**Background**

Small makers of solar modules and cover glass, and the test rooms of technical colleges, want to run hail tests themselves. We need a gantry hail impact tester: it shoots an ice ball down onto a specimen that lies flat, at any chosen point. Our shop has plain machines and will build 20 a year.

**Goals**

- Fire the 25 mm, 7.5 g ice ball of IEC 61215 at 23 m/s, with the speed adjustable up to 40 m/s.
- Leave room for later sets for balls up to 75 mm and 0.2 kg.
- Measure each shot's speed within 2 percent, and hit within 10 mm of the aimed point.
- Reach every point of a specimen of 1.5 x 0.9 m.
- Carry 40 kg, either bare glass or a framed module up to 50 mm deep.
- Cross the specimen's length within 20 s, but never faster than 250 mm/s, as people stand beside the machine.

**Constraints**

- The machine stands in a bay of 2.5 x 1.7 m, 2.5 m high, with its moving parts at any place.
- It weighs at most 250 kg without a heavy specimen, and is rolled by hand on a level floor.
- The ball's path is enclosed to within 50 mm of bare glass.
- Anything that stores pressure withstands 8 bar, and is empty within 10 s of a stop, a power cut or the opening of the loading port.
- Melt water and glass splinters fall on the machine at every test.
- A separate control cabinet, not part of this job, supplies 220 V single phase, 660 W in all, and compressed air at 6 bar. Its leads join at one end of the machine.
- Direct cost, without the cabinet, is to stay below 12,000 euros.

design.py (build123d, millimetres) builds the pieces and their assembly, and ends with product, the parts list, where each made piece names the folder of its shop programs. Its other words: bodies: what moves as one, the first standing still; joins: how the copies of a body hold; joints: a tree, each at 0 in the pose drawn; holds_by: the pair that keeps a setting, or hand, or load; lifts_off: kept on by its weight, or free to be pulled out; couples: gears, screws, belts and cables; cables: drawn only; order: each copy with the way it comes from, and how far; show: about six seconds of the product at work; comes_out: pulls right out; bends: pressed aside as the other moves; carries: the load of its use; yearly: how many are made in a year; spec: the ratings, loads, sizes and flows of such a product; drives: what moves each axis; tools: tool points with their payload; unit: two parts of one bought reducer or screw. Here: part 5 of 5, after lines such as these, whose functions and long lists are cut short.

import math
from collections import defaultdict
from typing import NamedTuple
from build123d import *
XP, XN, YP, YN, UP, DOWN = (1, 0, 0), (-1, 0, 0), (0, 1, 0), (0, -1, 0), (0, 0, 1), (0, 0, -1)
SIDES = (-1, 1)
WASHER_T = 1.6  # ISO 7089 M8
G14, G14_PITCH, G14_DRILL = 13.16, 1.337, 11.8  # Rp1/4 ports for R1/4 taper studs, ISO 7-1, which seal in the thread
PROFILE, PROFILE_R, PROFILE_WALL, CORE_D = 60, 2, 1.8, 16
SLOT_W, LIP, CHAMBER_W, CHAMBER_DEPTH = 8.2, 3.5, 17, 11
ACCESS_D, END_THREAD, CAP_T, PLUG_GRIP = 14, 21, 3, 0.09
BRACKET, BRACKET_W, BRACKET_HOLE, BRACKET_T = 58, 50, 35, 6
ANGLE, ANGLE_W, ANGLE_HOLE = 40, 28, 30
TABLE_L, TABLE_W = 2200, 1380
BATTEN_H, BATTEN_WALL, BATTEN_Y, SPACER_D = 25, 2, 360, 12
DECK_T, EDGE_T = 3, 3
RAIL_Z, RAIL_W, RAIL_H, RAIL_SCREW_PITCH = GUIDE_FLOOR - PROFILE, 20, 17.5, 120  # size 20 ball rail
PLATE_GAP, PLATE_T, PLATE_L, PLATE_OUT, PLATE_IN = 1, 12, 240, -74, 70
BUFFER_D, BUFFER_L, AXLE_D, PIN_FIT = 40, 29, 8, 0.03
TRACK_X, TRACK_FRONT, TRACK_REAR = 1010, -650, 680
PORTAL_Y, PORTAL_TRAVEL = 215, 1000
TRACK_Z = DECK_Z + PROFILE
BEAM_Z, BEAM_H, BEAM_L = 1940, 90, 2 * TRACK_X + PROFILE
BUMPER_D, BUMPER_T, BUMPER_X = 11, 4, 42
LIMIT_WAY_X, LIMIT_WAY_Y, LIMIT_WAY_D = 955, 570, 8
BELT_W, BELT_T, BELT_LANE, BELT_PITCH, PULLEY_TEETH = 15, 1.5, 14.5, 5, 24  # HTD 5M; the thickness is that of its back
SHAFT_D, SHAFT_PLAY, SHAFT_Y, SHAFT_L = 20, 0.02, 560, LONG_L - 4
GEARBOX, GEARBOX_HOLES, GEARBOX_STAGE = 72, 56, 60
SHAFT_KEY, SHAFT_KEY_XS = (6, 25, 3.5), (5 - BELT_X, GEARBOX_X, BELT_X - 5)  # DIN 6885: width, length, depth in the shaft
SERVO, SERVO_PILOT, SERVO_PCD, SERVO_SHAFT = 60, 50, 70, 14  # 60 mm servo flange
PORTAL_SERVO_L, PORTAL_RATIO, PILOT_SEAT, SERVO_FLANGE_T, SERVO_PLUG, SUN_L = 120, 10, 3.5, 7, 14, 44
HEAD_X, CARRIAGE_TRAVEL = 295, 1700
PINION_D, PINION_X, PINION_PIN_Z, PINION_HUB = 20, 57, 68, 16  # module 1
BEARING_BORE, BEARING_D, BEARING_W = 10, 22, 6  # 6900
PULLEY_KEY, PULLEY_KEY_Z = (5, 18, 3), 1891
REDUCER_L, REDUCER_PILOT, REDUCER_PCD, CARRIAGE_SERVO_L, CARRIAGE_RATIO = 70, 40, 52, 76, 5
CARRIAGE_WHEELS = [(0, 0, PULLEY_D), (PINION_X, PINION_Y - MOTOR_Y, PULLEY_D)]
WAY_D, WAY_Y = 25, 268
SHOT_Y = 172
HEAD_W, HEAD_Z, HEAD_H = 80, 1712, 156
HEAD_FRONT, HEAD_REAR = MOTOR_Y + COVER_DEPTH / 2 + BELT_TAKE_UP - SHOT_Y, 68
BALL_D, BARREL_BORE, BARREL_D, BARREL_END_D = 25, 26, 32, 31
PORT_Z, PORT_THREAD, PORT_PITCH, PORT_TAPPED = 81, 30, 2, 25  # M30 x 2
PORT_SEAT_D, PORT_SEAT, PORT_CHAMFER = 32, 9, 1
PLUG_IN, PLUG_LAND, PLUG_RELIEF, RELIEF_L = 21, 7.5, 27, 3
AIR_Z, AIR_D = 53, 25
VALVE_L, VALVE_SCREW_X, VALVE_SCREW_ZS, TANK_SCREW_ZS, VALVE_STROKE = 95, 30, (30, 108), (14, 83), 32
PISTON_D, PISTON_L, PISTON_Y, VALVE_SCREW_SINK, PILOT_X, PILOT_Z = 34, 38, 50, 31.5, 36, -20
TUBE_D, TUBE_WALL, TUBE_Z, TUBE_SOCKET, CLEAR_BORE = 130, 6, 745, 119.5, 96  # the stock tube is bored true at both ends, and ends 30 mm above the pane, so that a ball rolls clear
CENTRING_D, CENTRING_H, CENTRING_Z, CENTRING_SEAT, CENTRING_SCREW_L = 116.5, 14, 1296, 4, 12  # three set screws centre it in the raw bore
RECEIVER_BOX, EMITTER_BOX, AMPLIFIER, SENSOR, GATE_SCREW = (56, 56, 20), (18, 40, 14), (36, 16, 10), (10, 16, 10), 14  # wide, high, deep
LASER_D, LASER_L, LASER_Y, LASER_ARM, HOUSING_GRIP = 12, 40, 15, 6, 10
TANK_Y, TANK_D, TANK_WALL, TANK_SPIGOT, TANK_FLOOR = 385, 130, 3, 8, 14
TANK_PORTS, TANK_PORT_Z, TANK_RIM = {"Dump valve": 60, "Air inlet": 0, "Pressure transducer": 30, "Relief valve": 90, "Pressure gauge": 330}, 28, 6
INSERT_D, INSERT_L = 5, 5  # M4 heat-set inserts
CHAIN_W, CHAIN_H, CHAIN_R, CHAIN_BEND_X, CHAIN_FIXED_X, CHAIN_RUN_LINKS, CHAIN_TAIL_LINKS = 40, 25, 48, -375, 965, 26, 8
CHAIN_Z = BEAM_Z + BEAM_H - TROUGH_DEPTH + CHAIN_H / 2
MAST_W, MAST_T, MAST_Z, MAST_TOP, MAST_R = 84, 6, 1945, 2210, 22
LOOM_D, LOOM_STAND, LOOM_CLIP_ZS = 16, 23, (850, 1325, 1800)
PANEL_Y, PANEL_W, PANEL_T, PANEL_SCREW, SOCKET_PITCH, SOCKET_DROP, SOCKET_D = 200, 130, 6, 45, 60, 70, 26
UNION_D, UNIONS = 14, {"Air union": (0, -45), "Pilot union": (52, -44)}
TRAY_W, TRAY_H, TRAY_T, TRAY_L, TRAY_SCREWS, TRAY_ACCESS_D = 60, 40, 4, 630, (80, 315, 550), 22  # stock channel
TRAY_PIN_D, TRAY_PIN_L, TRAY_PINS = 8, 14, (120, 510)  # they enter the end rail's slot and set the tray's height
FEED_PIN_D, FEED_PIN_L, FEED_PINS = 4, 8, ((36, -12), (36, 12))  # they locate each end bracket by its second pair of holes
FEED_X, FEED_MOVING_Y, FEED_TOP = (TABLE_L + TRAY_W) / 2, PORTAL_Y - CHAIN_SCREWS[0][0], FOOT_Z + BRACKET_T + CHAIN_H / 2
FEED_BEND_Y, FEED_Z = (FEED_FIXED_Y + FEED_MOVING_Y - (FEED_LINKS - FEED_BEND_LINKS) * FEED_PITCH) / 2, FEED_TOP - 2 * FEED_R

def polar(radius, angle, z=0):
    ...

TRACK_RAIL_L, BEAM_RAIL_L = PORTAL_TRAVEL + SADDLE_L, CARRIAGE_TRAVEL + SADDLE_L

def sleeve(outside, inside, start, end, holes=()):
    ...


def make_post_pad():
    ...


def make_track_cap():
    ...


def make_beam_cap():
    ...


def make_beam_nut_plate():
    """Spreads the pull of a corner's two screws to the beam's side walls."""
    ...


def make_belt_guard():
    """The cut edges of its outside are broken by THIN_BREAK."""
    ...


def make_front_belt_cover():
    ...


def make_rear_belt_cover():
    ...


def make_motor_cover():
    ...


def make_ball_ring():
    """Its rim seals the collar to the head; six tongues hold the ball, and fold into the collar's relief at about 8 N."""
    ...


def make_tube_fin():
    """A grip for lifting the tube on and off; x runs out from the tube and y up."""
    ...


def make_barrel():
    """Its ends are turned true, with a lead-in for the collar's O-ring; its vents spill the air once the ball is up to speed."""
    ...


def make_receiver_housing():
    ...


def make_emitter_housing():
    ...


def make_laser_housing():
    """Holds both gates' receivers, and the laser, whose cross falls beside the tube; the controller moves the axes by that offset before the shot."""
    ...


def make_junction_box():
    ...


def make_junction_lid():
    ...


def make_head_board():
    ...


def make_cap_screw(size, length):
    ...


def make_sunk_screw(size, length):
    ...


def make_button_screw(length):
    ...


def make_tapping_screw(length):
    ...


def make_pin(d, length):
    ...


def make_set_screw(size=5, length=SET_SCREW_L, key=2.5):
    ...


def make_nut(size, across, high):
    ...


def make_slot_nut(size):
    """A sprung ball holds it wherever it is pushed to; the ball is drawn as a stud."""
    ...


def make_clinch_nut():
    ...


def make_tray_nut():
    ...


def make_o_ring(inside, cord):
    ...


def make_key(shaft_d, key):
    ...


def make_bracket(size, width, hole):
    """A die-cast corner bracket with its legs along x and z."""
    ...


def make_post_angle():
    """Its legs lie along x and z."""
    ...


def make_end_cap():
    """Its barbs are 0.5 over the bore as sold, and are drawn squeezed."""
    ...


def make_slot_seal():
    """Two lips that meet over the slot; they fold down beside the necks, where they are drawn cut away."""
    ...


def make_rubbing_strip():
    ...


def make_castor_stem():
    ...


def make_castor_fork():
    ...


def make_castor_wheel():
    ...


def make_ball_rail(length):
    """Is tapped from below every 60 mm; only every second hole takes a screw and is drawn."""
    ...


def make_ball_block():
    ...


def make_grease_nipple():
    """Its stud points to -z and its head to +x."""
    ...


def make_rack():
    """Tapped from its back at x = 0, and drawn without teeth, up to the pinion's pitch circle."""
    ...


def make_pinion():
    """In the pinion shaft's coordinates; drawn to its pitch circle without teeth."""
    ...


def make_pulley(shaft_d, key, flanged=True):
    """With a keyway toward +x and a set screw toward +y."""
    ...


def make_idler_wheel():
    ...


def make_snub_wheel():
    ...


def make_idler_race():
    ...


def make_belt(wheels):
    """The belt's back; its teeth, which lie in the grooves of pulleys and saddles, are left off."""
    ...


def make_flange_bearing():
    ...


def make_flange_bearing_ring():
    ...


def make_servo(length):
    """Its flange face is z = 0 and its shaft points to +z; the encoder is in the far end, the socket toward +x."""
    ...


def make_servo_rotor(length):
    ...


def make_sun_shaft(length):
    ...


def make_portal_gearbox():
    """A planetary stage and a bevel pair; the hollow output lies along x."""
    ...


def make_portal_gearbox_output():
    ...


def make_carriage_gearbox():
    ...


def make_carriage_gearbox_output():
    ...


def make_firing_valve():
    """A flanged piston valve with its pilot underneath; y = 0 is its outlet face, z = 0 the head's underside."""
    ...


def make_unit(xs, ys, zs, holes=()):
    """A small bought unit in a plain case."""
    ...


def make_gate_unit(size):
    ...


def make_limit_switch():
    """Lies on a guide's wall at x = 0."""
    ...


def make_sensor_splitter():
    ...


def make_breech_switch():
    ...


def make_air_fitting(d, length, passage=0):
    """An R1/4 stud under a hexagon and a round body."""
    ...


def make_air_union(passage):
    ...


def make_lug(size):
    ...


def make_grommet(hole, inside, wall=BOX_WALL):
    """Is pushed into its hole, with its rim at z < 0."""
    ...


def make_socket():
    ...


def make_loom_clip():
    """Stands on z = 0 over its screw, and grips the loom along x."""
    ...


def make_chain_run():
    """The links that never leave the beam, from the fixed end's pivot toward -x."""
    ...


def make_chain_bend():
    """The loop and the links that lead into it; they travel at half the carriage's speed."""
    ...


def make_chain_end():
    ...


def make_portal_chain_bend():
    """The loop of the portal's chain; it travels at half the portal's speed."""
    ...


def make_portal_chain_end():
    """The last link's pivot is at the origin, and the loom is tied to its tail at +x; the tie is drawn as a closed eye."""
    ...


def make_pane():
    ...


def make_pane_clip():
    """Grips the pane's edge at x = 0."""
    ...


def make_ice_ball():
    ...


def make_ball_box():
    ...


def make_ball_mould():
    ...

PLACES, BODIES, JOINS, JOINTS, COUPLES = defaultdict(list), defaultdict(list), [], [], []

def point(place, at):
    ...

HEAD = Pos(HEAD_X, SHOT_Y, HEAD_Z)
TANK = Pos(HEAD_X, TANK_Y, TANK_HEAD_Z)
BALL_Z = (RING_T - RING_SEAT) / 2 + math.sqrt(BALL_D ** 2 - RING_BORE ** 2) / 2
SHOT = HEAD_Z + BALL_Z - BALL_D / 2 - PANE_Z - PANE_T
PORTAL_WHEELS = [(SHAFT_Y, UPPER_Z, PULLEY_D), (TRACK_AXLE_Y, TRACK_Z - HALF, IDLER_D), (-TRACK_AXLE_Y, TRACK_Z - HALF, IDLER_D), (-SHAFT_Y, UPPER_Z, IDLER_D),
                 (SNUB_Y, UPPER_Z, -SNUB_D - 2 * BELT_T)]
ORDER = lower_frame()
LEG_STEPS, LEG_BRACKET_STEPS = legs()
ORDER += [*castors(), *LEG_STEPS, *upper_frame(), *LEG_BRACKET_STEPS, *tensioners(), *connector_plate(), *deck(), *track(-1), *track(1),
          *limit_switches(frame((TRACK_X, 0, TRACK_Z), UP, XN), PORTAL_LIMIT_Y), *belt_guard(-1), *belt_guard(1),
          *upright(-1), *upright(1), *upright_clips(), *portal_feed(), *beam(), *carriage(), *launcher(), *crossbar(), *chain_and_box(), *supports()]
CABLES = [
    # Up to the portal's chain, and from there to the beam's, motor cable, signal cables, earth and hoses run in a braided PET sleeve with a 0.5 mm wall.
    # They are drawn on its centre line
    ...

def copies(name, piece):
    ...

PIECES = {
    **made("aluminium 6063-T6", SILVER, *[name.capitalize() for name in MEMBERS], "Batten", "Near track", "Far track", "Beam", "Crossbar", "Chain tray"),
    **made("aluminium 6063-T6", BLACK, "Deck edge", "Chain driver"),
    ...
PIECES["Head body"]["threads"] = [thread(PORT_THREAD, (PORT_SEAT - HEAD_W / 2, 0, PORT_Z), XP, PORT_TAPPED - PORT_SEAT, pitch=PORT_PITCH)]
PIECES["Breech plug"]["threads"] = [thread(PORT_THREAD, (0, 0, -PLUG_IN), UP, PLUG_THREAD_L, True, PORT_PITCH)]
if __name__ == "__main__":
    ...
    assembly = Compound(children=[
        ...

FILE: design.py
        *copies("Barrel", make_barrel()),  # Barrel
        *copies("Tube fin", make_tube_fin()),  # Tube fin
        *copies("Motor cover", make_motor_cover()),  # Motor cover
        *copies("Front belt cover", make_front_belt_cover()),  # Front belt cover
        *copies("Rear belt cover", make_rear_belt_cover()),  # Rear belt cover
        *copies("Beam nut plate", make_beam_nut_plate()),  # Beam nut plate
        *copies("Belt guard", make_belt_guard()),  # Belt guard
        *copies("Receiver housing", make_receiver_housing()),  # Receiver housing
        *copies("Laser housing", make_laser_housing()),  # Laser housing
        *copies("Emitter housing", make_emitter_housing()),  # Emitter housing
        *copies("Junction box", make_junction_box()),  # Junction box
        *copies("Junction lid", make_junction_lid()),  # Junction lid
        *copies("Track cap", make_track_cap()),  # Track cap
        *copies("Beam cap", make_beam_cap()),  # Beam cap
        *copies("Post pad", make_post_pad()),  # Post pad
        *copies("Ball ring", make_ball_ring()),  # Ball ring
        *copies("Head board", make_head_board()),  # Head board
        *copies("Thread lock screw M8x16", make_cap_screw(8, 16)),  # Thread lock screw M8x16
        *copies("Sunk screw M8x20", make_sunk_screw(8, 20)),  # Sunk screw M8x20
        *copies("Cap screw M5x16", make_cap_screw(5, 16)),  # Cap screw M5x16
        *copies("Sunk thread lock screw M5x16", make_sunk_screw(5, 16)),  # Sunk thread lock screw M5x16
        *copies("Set thread lock screw M5x6", make_set_screw()),  # Set thread lock screw M5x6
        *copies("Cap screw M8x65", make_cap_screw(8, 65)),  # Cap screw M8x65
        *copies("Sunk screw M4x35", make_sunk_screw(4, 35)),  # Sunk screw M4x35
        *copies("Thread lock screw M6x16", make_cap_screw(6, 16)),  # Thread lock screw M6x16
        *copies("Thread lock screw M5x10", make_cap_screw(5, 10)),  # Thread lock screw M5x10
        *copies("Sunk thread lock screw M4x20", make_sunk_screw(4, 20)),  # Sunk thread lock screw M4x20
        *copies("Sunk thread lock screw M3x8", make_sunk_screw(3, 8)),  # Sunk thread lock screw M3x8
        *copies("Sunk thread lock screw M5x12", make_sunk_screw(5, 12)),  # Sunk thread lock screw M5x12
        *copies("Black screw M5x20", make_cap_screw(5, 20)),  # Black screw M5x20
        *copies("Sunk screw M8x30", make_sunk_screw(8, 30)),  # Sunk screw M8x30
        *copies("Thread lock screw M6x30", make_cap_screw(6, 30)),  # Thread lock screw M6x30
        *copies("Thread lock screw M8x35", make_cap_screw(8, 35)),  # Thread lock screw M8x35
        *copies("Cap screw M8x12", make_cap_screw(8, 12)),  # Cap screw M8x12
        *copies("Cap screw M8x16", make_cap_screw(8, 16)),  # Cap screw M8x16
        *copies("Thread lock screw M8x20", make_cap_screw(8, 20)),  # Thread lock screw M8x20
        *copies("Thread lock screw M6x12", make_cap_screw(6, 12)),  # Thread lock screw M6x12
        *copies("Sunk screw M4x10", make_sunk_screw(4, 10)),  # Sunk screw M4x10
        *copies("Thread lock screw M4x12", make_cap_screw(4, 12)),  # Thread lock screw M4x12
        *copies("Tapping screw 2.9x16", make_tapping_screw(16)),  # Tapping screw 2.9x16
        *copies("Cap screw M6x100", make_cap_screw(6, 100)),  # Cap screw M6x100
        *copies("Cap screw M6x75", make_cap_screw(6, 75)),  # Cap screw M6x75
        *copies("Cap screw M8x60", make_cap_screw(8, 60)),  # Cap screw M8x60
        *copies("Cap screw M5x40", make_cap_screw(5, 40)),  # Cap screw M5x40
        *copies("Black screw M3x16", make_cap_screw(3, 16)),  # Black screw M3x16
        *copies("Button screw M4x16", make_button_screw(16)),  # Button screw M4x16
        *copies("Button screw M4x8", make_button_screw(8)),  # Button screw M4x8
        *copies("Button thread lock screw M4x8", make_button_screw(8)),  # Button thread lock screw M4x8
        *copies("Cap screw M4x8", make_cap_screw(4, 8)),  # Cap screw M4x8
        *copies("Tapping screw 2.9x9.5", make_tapping_screw(9.5)),  # Tapping screw 2.9x9.5
        *copies("Slot nut M4", make_slot_nut(4)),  # Slot nut M4
        *copies("Slot nut M8", make_slot_nut(8)),  # Slot nut M8
        *copies("Button screw M4x6", make_button_screw(6)),  # Button screw M4x6
        *copies("Set screw M4x12", make_set_screw(4, CENTRING_SCREW_L, 2)),  # Set screw M4x12
        *copies("Black screw M3x12", make_cap_screw(3, 12)),  # Black screw M3x12
        *copies("Tube insert", sleeve(INSERT_D, 4, -INSERT_L, 0)),  # Tube insert
        *copies("Deck spacer", sleeve(SPACER_D, 5.3, 0, BATTEN_H)),  # Deck spacer
        *copies("Earth lug", make_lug(4)),  # Earth lug
        *copies("Frame earth lug", make_lug(8)),  # Frame earth lug
        *copies("Lanyard eye", make_lug(4)),  # Lanyard eye
        *copies("Clinch nut M8", make_clinch_nut()),  # Clinch nut M8
        *copies("Clinch nut M4", make_tray_nut()),  # Clinch nut M4
        *copies("Washer M8", sleeve(16, 8.4, 0, WASHER_T)),  # Washer M8
        *copies("Axle pin", make_pin(AXLE_D, PROFILE)),  # Axle pin
        *copies("Pinion pin", make_pin(4, PINION_HUB)),  # Pinion pin
        *copies("Tray pin", make_pin(TRAY_PIN_D, TRAY_PIN_L)),  # Tray pin
        *copies("Chain end pin", make_pin(FEED_PIN_D, FEED_PIN_L)),  # Chain end pin
        *copies("Bearing outer ring", sleeve(BEARING_D, 13.9, 0, BEARING_W)),  # Bearing outer ring
        *copies("Bearing inner ring", sleeve(13.8, BEARING_BORE, 0, BEARING_W)),  # Bearing inner ring
        *copies("Valve seal", make_o_ring(30, 3)),  # Valve seal
        *copies("Breech seal", make_o_ring(28, 2)),  # Breech seal
        *copies("Barrel seal", make_o_ring(BARREL_END_D, 2)),  # Barrel seal
        *copies("Shaft key", make_key(SHAFT_D, SHAFT_KEY)),  # Shaft key
        *copies("Pulley key", make_key(SERVO_SHAFT, PULLEY_KEY)),  # Pulley key
        *copies("Corner bracket", make_bracket(BRACKET, BRACKET_W, BRACKET_HOLE)),  # Corner bracket
        *copies("Angle bracket", make_bracket(ANGLE, ANGLE_W, ANGLE_HOLE)),  # Angle bracket
        *copies("End cap", make_end_cap()),  # End cap
        *copies("Post angle", make_post_angle()),  # Post angle
        *copies("Slot seal", make_slot_seal()),  # Slot seal
        *copies("Rubbing strip", make_rubbing_strip()),  # Rubbing strip
        *copies("Foot bumper", make_pin(BUMPER_D, BUMPER_T)),  # Foot bumper
        *copies("Hole plug", sleeve(1.03 * ACCESS_D, 0, -LIP, 0)),  # Hole plug
        *copies("Castor stem", make_castor_stem()),  # Castor stem
        *copies("Castor fork", make_castor_fork()),  # Castor fork
        *copies("Castor wheel", make_castor_wheel()),  # Castor wheel
        *copies("Track rail", make_ball_rail(TRACK_RAIL_L)),  # Track rail
        *copies("Beam rail", make_ball_rail(BEAM_RAIL_L)),  # Beam rail
        *copies("Ball block", make_ball_block()),  # Ball block
        *copies("Grease nipple", make_grease_nipple()),  # Grease nipple
        *copies("Limit switch", make_limit_switch()),  # Limit switch
        *copies("Buffer", sleeve(BUFFER_D, AXLE_D - 0.3, 0, BUFFER_L)),  # Buffer
        *copies("Portal servo", make_servo(PORTAL_SERVO_L)),  # Portal servo
        *copies("Portal servo rotor", make_servo_rotor(PORTAL_SERVO_L)),  # Portal servo rotor
        *copies("Portal gearbox", make_portal_gearbox()),  # Portal gearbox
        *copies("Portal gearbox input", make_sun_shaft(GEARBOX_STAGE + 10.8)),  # Portal gearbox input
        *copies("Portal gearbox output", make_portal_gearbox_output()),  # Portal gearbox output
        *copies("Portal pulley", make_pulley(SHAFT_D, SHAFT_KEY)),  # Portal pulley
        *copies("Portal belt", make_belt(PORTAL_WHEELS)),  # Portal belt
        *copies("Idler race", make_idler_race()),  # Idler race
        *copies("Idler wheel", make_idler_wheel()),  # Idler wheel
        *copies("Snub race", make_idler_race()),  # Snub race
        *copies("Snub wheel", make_snub_wheel()),  # Snub wheel
        *copies("Flange bearing", make_flange_bearing()),  # Flange bearing
        *copies("Flange bearing ring", make_flange_bearing_ring()),  # Flange bearing ring
        *copies("Carriage servo", make_servo(CARRIAGE_SERVO_L)),  # Carriage servo
        *copies("Carriage servo rotor", make_servo_rotor(CARRIAGE_SERVO_L)),  # Carriage servo rotor
        *copies("Carriage gearbox", make_carriage_gearbox()),  # Carriage gearbox
        *copies("Carriage gearbox input", make_sun_shaft(SUN_L)),  # Carriage gearbox input
        *copies("Carriage gearbox output", make_carriage_gearbox_output()),  # Carriage gearbox output
        *copies("Carriage pulley", make_pulley(SERVO_SHAFT, PULLEY_KEY)),  # Carriage pulley
        *copies("Pinion pulley", make_pulley(SERVO_SHAFT, PULLEY_KEY, flanged=False)),  # Pinion pulley
        *copies("Carriage belt", make_belt(CARRIAGE_WHEELS)),  # Carriage belt
        *copies("Rack", make_rack()),  # Rack
        *copies("Pinion", make_pinion()),  # Pinion
        *copies("Firing valve", make_firing_valve()),  # Firing valve
        *copies("Valve coil", make_unit((-50, -25), (PISTON_Y - 20, PISTON_Y + 10), (-27, 3))),  # Valve coil
        *copies("Valve piston", sleeve(PISTON_D, 0, -PISTON_L / 2, PISTON_L / 2)),  # Valve piston
        *copies("Air inlet", make_air_fitting(14, 20, 4)),  # Air inlet
        *copies("Pressure transducer", make_air_fitting(18, 40)),  # Pressure transducer
        *copies("Relief valve", make_air_fitting(16, 36)),  # Relief valve
        *copies("Dump valve", make_air_fitting(28, 60)),  # Dump valve
        *copies("Pressure gauge", make_air_fitting(40, 32)),  # Pressure gauge
        *copies("Drain plug", make_set_screw(G14, 10, 7)),  # Drain plug
        *copies("Breech switch", make_breech_switch()),  # Breech switch
        *copies("Gate emitter", make_gate_unit(SENSOR)),  # Gate emitter
        *copies("Gate receiver", make_gate_unit(SENSOR)),  # Gate receiver
        *copies("Gate amplifier", make_gate_unit(AMPLIFIER)),  # Gate amplifier
        *copies("Aiming laser", make_pin(LASER_D, LASER_L)),  # Aiming laser
        *copies("Sensor splitter", make_sensor_splitter()),  # Sensor splitter
        *copies("Cable tie", sleeve(TUBE_D + 3.2, TUBE_D, -3.8, 3.8)),  # Cable tie
        *copies("Chain run", make_chain_run()),  # Chain run
        *copies("Chain bend", make_chain_bend()),  # Chain bend
        *copies("Chain end", make_chain_end()),  # Chain end
        *copies("Portal chain bend", make_portal_chain_bend()),  # Portal chain bend
        *copies("Portal chain end", make_portal_chain_end()),  # Portal chain end
        *copies("Loom clip", make_loom_clip()),  # Loom clip
        *copies("Cabinet socket", make_socket()),  # Cabinet socket
        *copies("Socket nut", make_nut(SOCKET_D, 32, 5)),  # Socket nut
        *copies("Air union", make_air_union(4)),  # Air union
        *copies("Pilot union", make_air_union(2.5)),  # Pilot union
        *copies("Union nut", make_nut(UNION_D, 17, 4)),  # Union nut
        *copies("Inlet grommet", make_grommet(LOOM_D + 4, LOOM_D)),  # Inlet grommet
        *copies("Outlet grommet", make_grommet(WAY_D, WAY_D - 4)),  # Outlet grommet
        *copies("Plate grommet", make_grommet(WAY_D, WAY_D - 4, PLATE_T)),  # Plate grommet
        *copies("Deck grommet", make_grommet(LIMIT_WAY_D, 4, DECK_T)),  # Deck grommet
        *copies("Pane clip", make_pane_clip()),  # Pane clip
        *copies("Glass pane", make_pane()),  # Glass pane
        *copies("Ice ball", make_ice_ball()),  # Ice ball
        *copies("Ball box", make_ball_box()),  # Ball box
        *copies("Ball mould", make_ball_mould()),  # Ball mould
    ])

product = {
    "name": "Cartesian gantry hail impact tester",
    "yearly": 20,
    "pieces": PIECES,
    "bodies": dict(BODIES),
    "joins": JOINS,
    "joints": [
        {"name": "portal", "type": "slide", "on": "table", "moves": "portal", "at": [-TRACK_X, PORTAL_Y, TRACK_Z + RAIL_Z + 10], "axis": YP,
         "range": [s * PORTAL_TRAVEL / 2 - PORTAL_Y for s in SIDES]},
        {"name": "carriage", "type": "slide", "on": "portal", "moves": "carriage", "at": [HEAD_X, PORTAL_Y, BEAM_Z - RAIL_Z - 10], "axis": XP,
         "range": [s * CARRIAGE_TRAVEL / 2 - HEAD_X for s in SIDES]},
        {"name": "chain bend", "type": "slide", "on": "portal", "moves": "chain bend", "at": [CHAIN_BEND_X, PORTAL_Y, CHAIN_Z], "axis": XP, "lifts_off": True},
        {"name": "portal chain bend", "type": "slide", "on": "table", "moves": "portal chain bend", "at": [FEED_X, FEED_BEND_Y, FEED_Z], "axis": YP, "lifts_off": True},
        {"name": "breech", "type": "screw", "on": "carriage", "moves": "breech", "at": point(HEAD, (-HEAD_W / 2, 0, PORT_Z)), "axis": XN,
         "pitch": PORT_PITCH, "range": [0, 360 * (PLUG_IN - PORT_SEAT) / PORT_PITCH], "comes_out": True},
        # The coil works a pilot, and the pilot air and the valve's own spring move the piston
        {"name": "valve", "type": "slide", "on": "carriage", "moves": "valve", "at": point(HEAD, (0, HEAD_REAR + PISTON_Y, AIR_Z)), "axis": DOWN,
         "range": [0, VALVE_STROKE], "holds_by": "load"},
        {"name": "shot", "type": "slide", "on": "carriage", "moves": "ball", "at": point(HEAD, (0, 0, BALL_Z)), "axis": DOWN,
         "range": [0, SHOT], "comes_out": True, "holds_by": ["Ball ring-1", "Ice ball-1"]},
        *JOINTS],
    # Each foot's two necks, with the screws inside them, part the lips of its track's seal
    "bends": [[f"Slot seal-{k // count + 1}", f"{piece}-{k + 1}"] for piece, count in (("Neck", 2), ("Thread lock screw M6x30", 4)) for k in range(2 * count)],
    "couples": [
        {"follows": "cross shaft", "drive": "portal", "ratio": -360 / (PULLEY_TEETH * BELT_PITCH), "between": ["Portal pulley-1", "Belt clamp-1"], "belt": "Portal belt-1"},
        {"follows": "pinion", "drive": "carriage", "ratio": 360 / (math.pi * PINION_D), "between": ["Pinion-1", "Rack-1"], "unit": True},
        {"follows": "drive pulley", "drive": "pinion", "between": ["Carriage pulley-1", "Pinion pulley-1"], "belt": "Carriage belt-1"},
        # Each chain's own links draw its loop along, and the cables in it carry no pull
        {"follows": "chain bend", "drive": "carriage", "ratio": 0.5, "cable": True},
        {"follows": "portal chain bend", "drive": "portal", "ratio": 0.5, "cable": True},
        *COUPLES],
    # Portal: 1.27 N m x 10 x 0.9 on a pitch radius of 19.1 mm. Carriage: 0.64 N m x 5 x 0.9 on a pitch radius of 10 mm.
    # At most the amplifiers can give 1.5 times that. In use they are set to 60 N above each axis's measured running force,
    # and to 100 of the 600 mm/s that the motors could give.
    "drives": [{"joint": "portal", "by": ["Portal servo-1", "Portal servo rotor-1"], "rated": 590, "peak": 890, "speed": 100, "brake": True},
               {"joint": "carriage", "by": ["Carriage servo-1", "Carriage servo rotor-1"], "rated": 285, "peak": 430, "speed": 100}],
    # The guard tube's clear bore passes the largest ball of IEC 61215, 75 mm and 0.2 kg, which needs 3 bar. A larger ball is loaded from below into a change barrel,
    # which has the same end for the collar's socket and a centring ring of its own; only the 25 mm set is drawn
    "tools": [{"on": "Muzzle ring-1", "at": [HEAD_X, SHOT_Y, TUBE_Z], "payload_kg": 0.2}],
    "cables": CABLES,
    "order": ORDER,
    "show": [{"move": {"portal": -550, "carriage": -750}, "seconds": 2}, {"move": {"carriage": 300}, "seconds": 1.5},
             {"move": {"portal": -220, "carriage": -380}, "seconds": 1.5}, {"move": {"valve": VALVE_STROKE}, "seconds": 0.2},
             {"move": {"shot": SHOT}, "seconds": 0.6, "steady": True}, {"move": {"valve": 0}, "seconds": 0.4}],
    "carries": [{"on": [f"Post pad-{k}" for k in range(1, 7)], "newtons": 400}],
    "spec": {"grams": 205000, "size": [TABLE_L + TRAY_W, TABLE_W, MAST_TOP], "volts": 220, "watts": 660, "loads": [{"in": "Reservoir tube-1", "bar": 8}],
             "flows": [{"of": "air", "bar": 6, "in": point(TANK, polar(TANK_D / 2 + 18, TANK_PORTS["Air inlet"], TANK_PORT_Z)), "out": point(HEAD, (0, 0, BALL_D)),
                        "open": {"valve": VALVE_STROKE}, "shut": {"valve": 0}, "bore": 3.5}]},
}
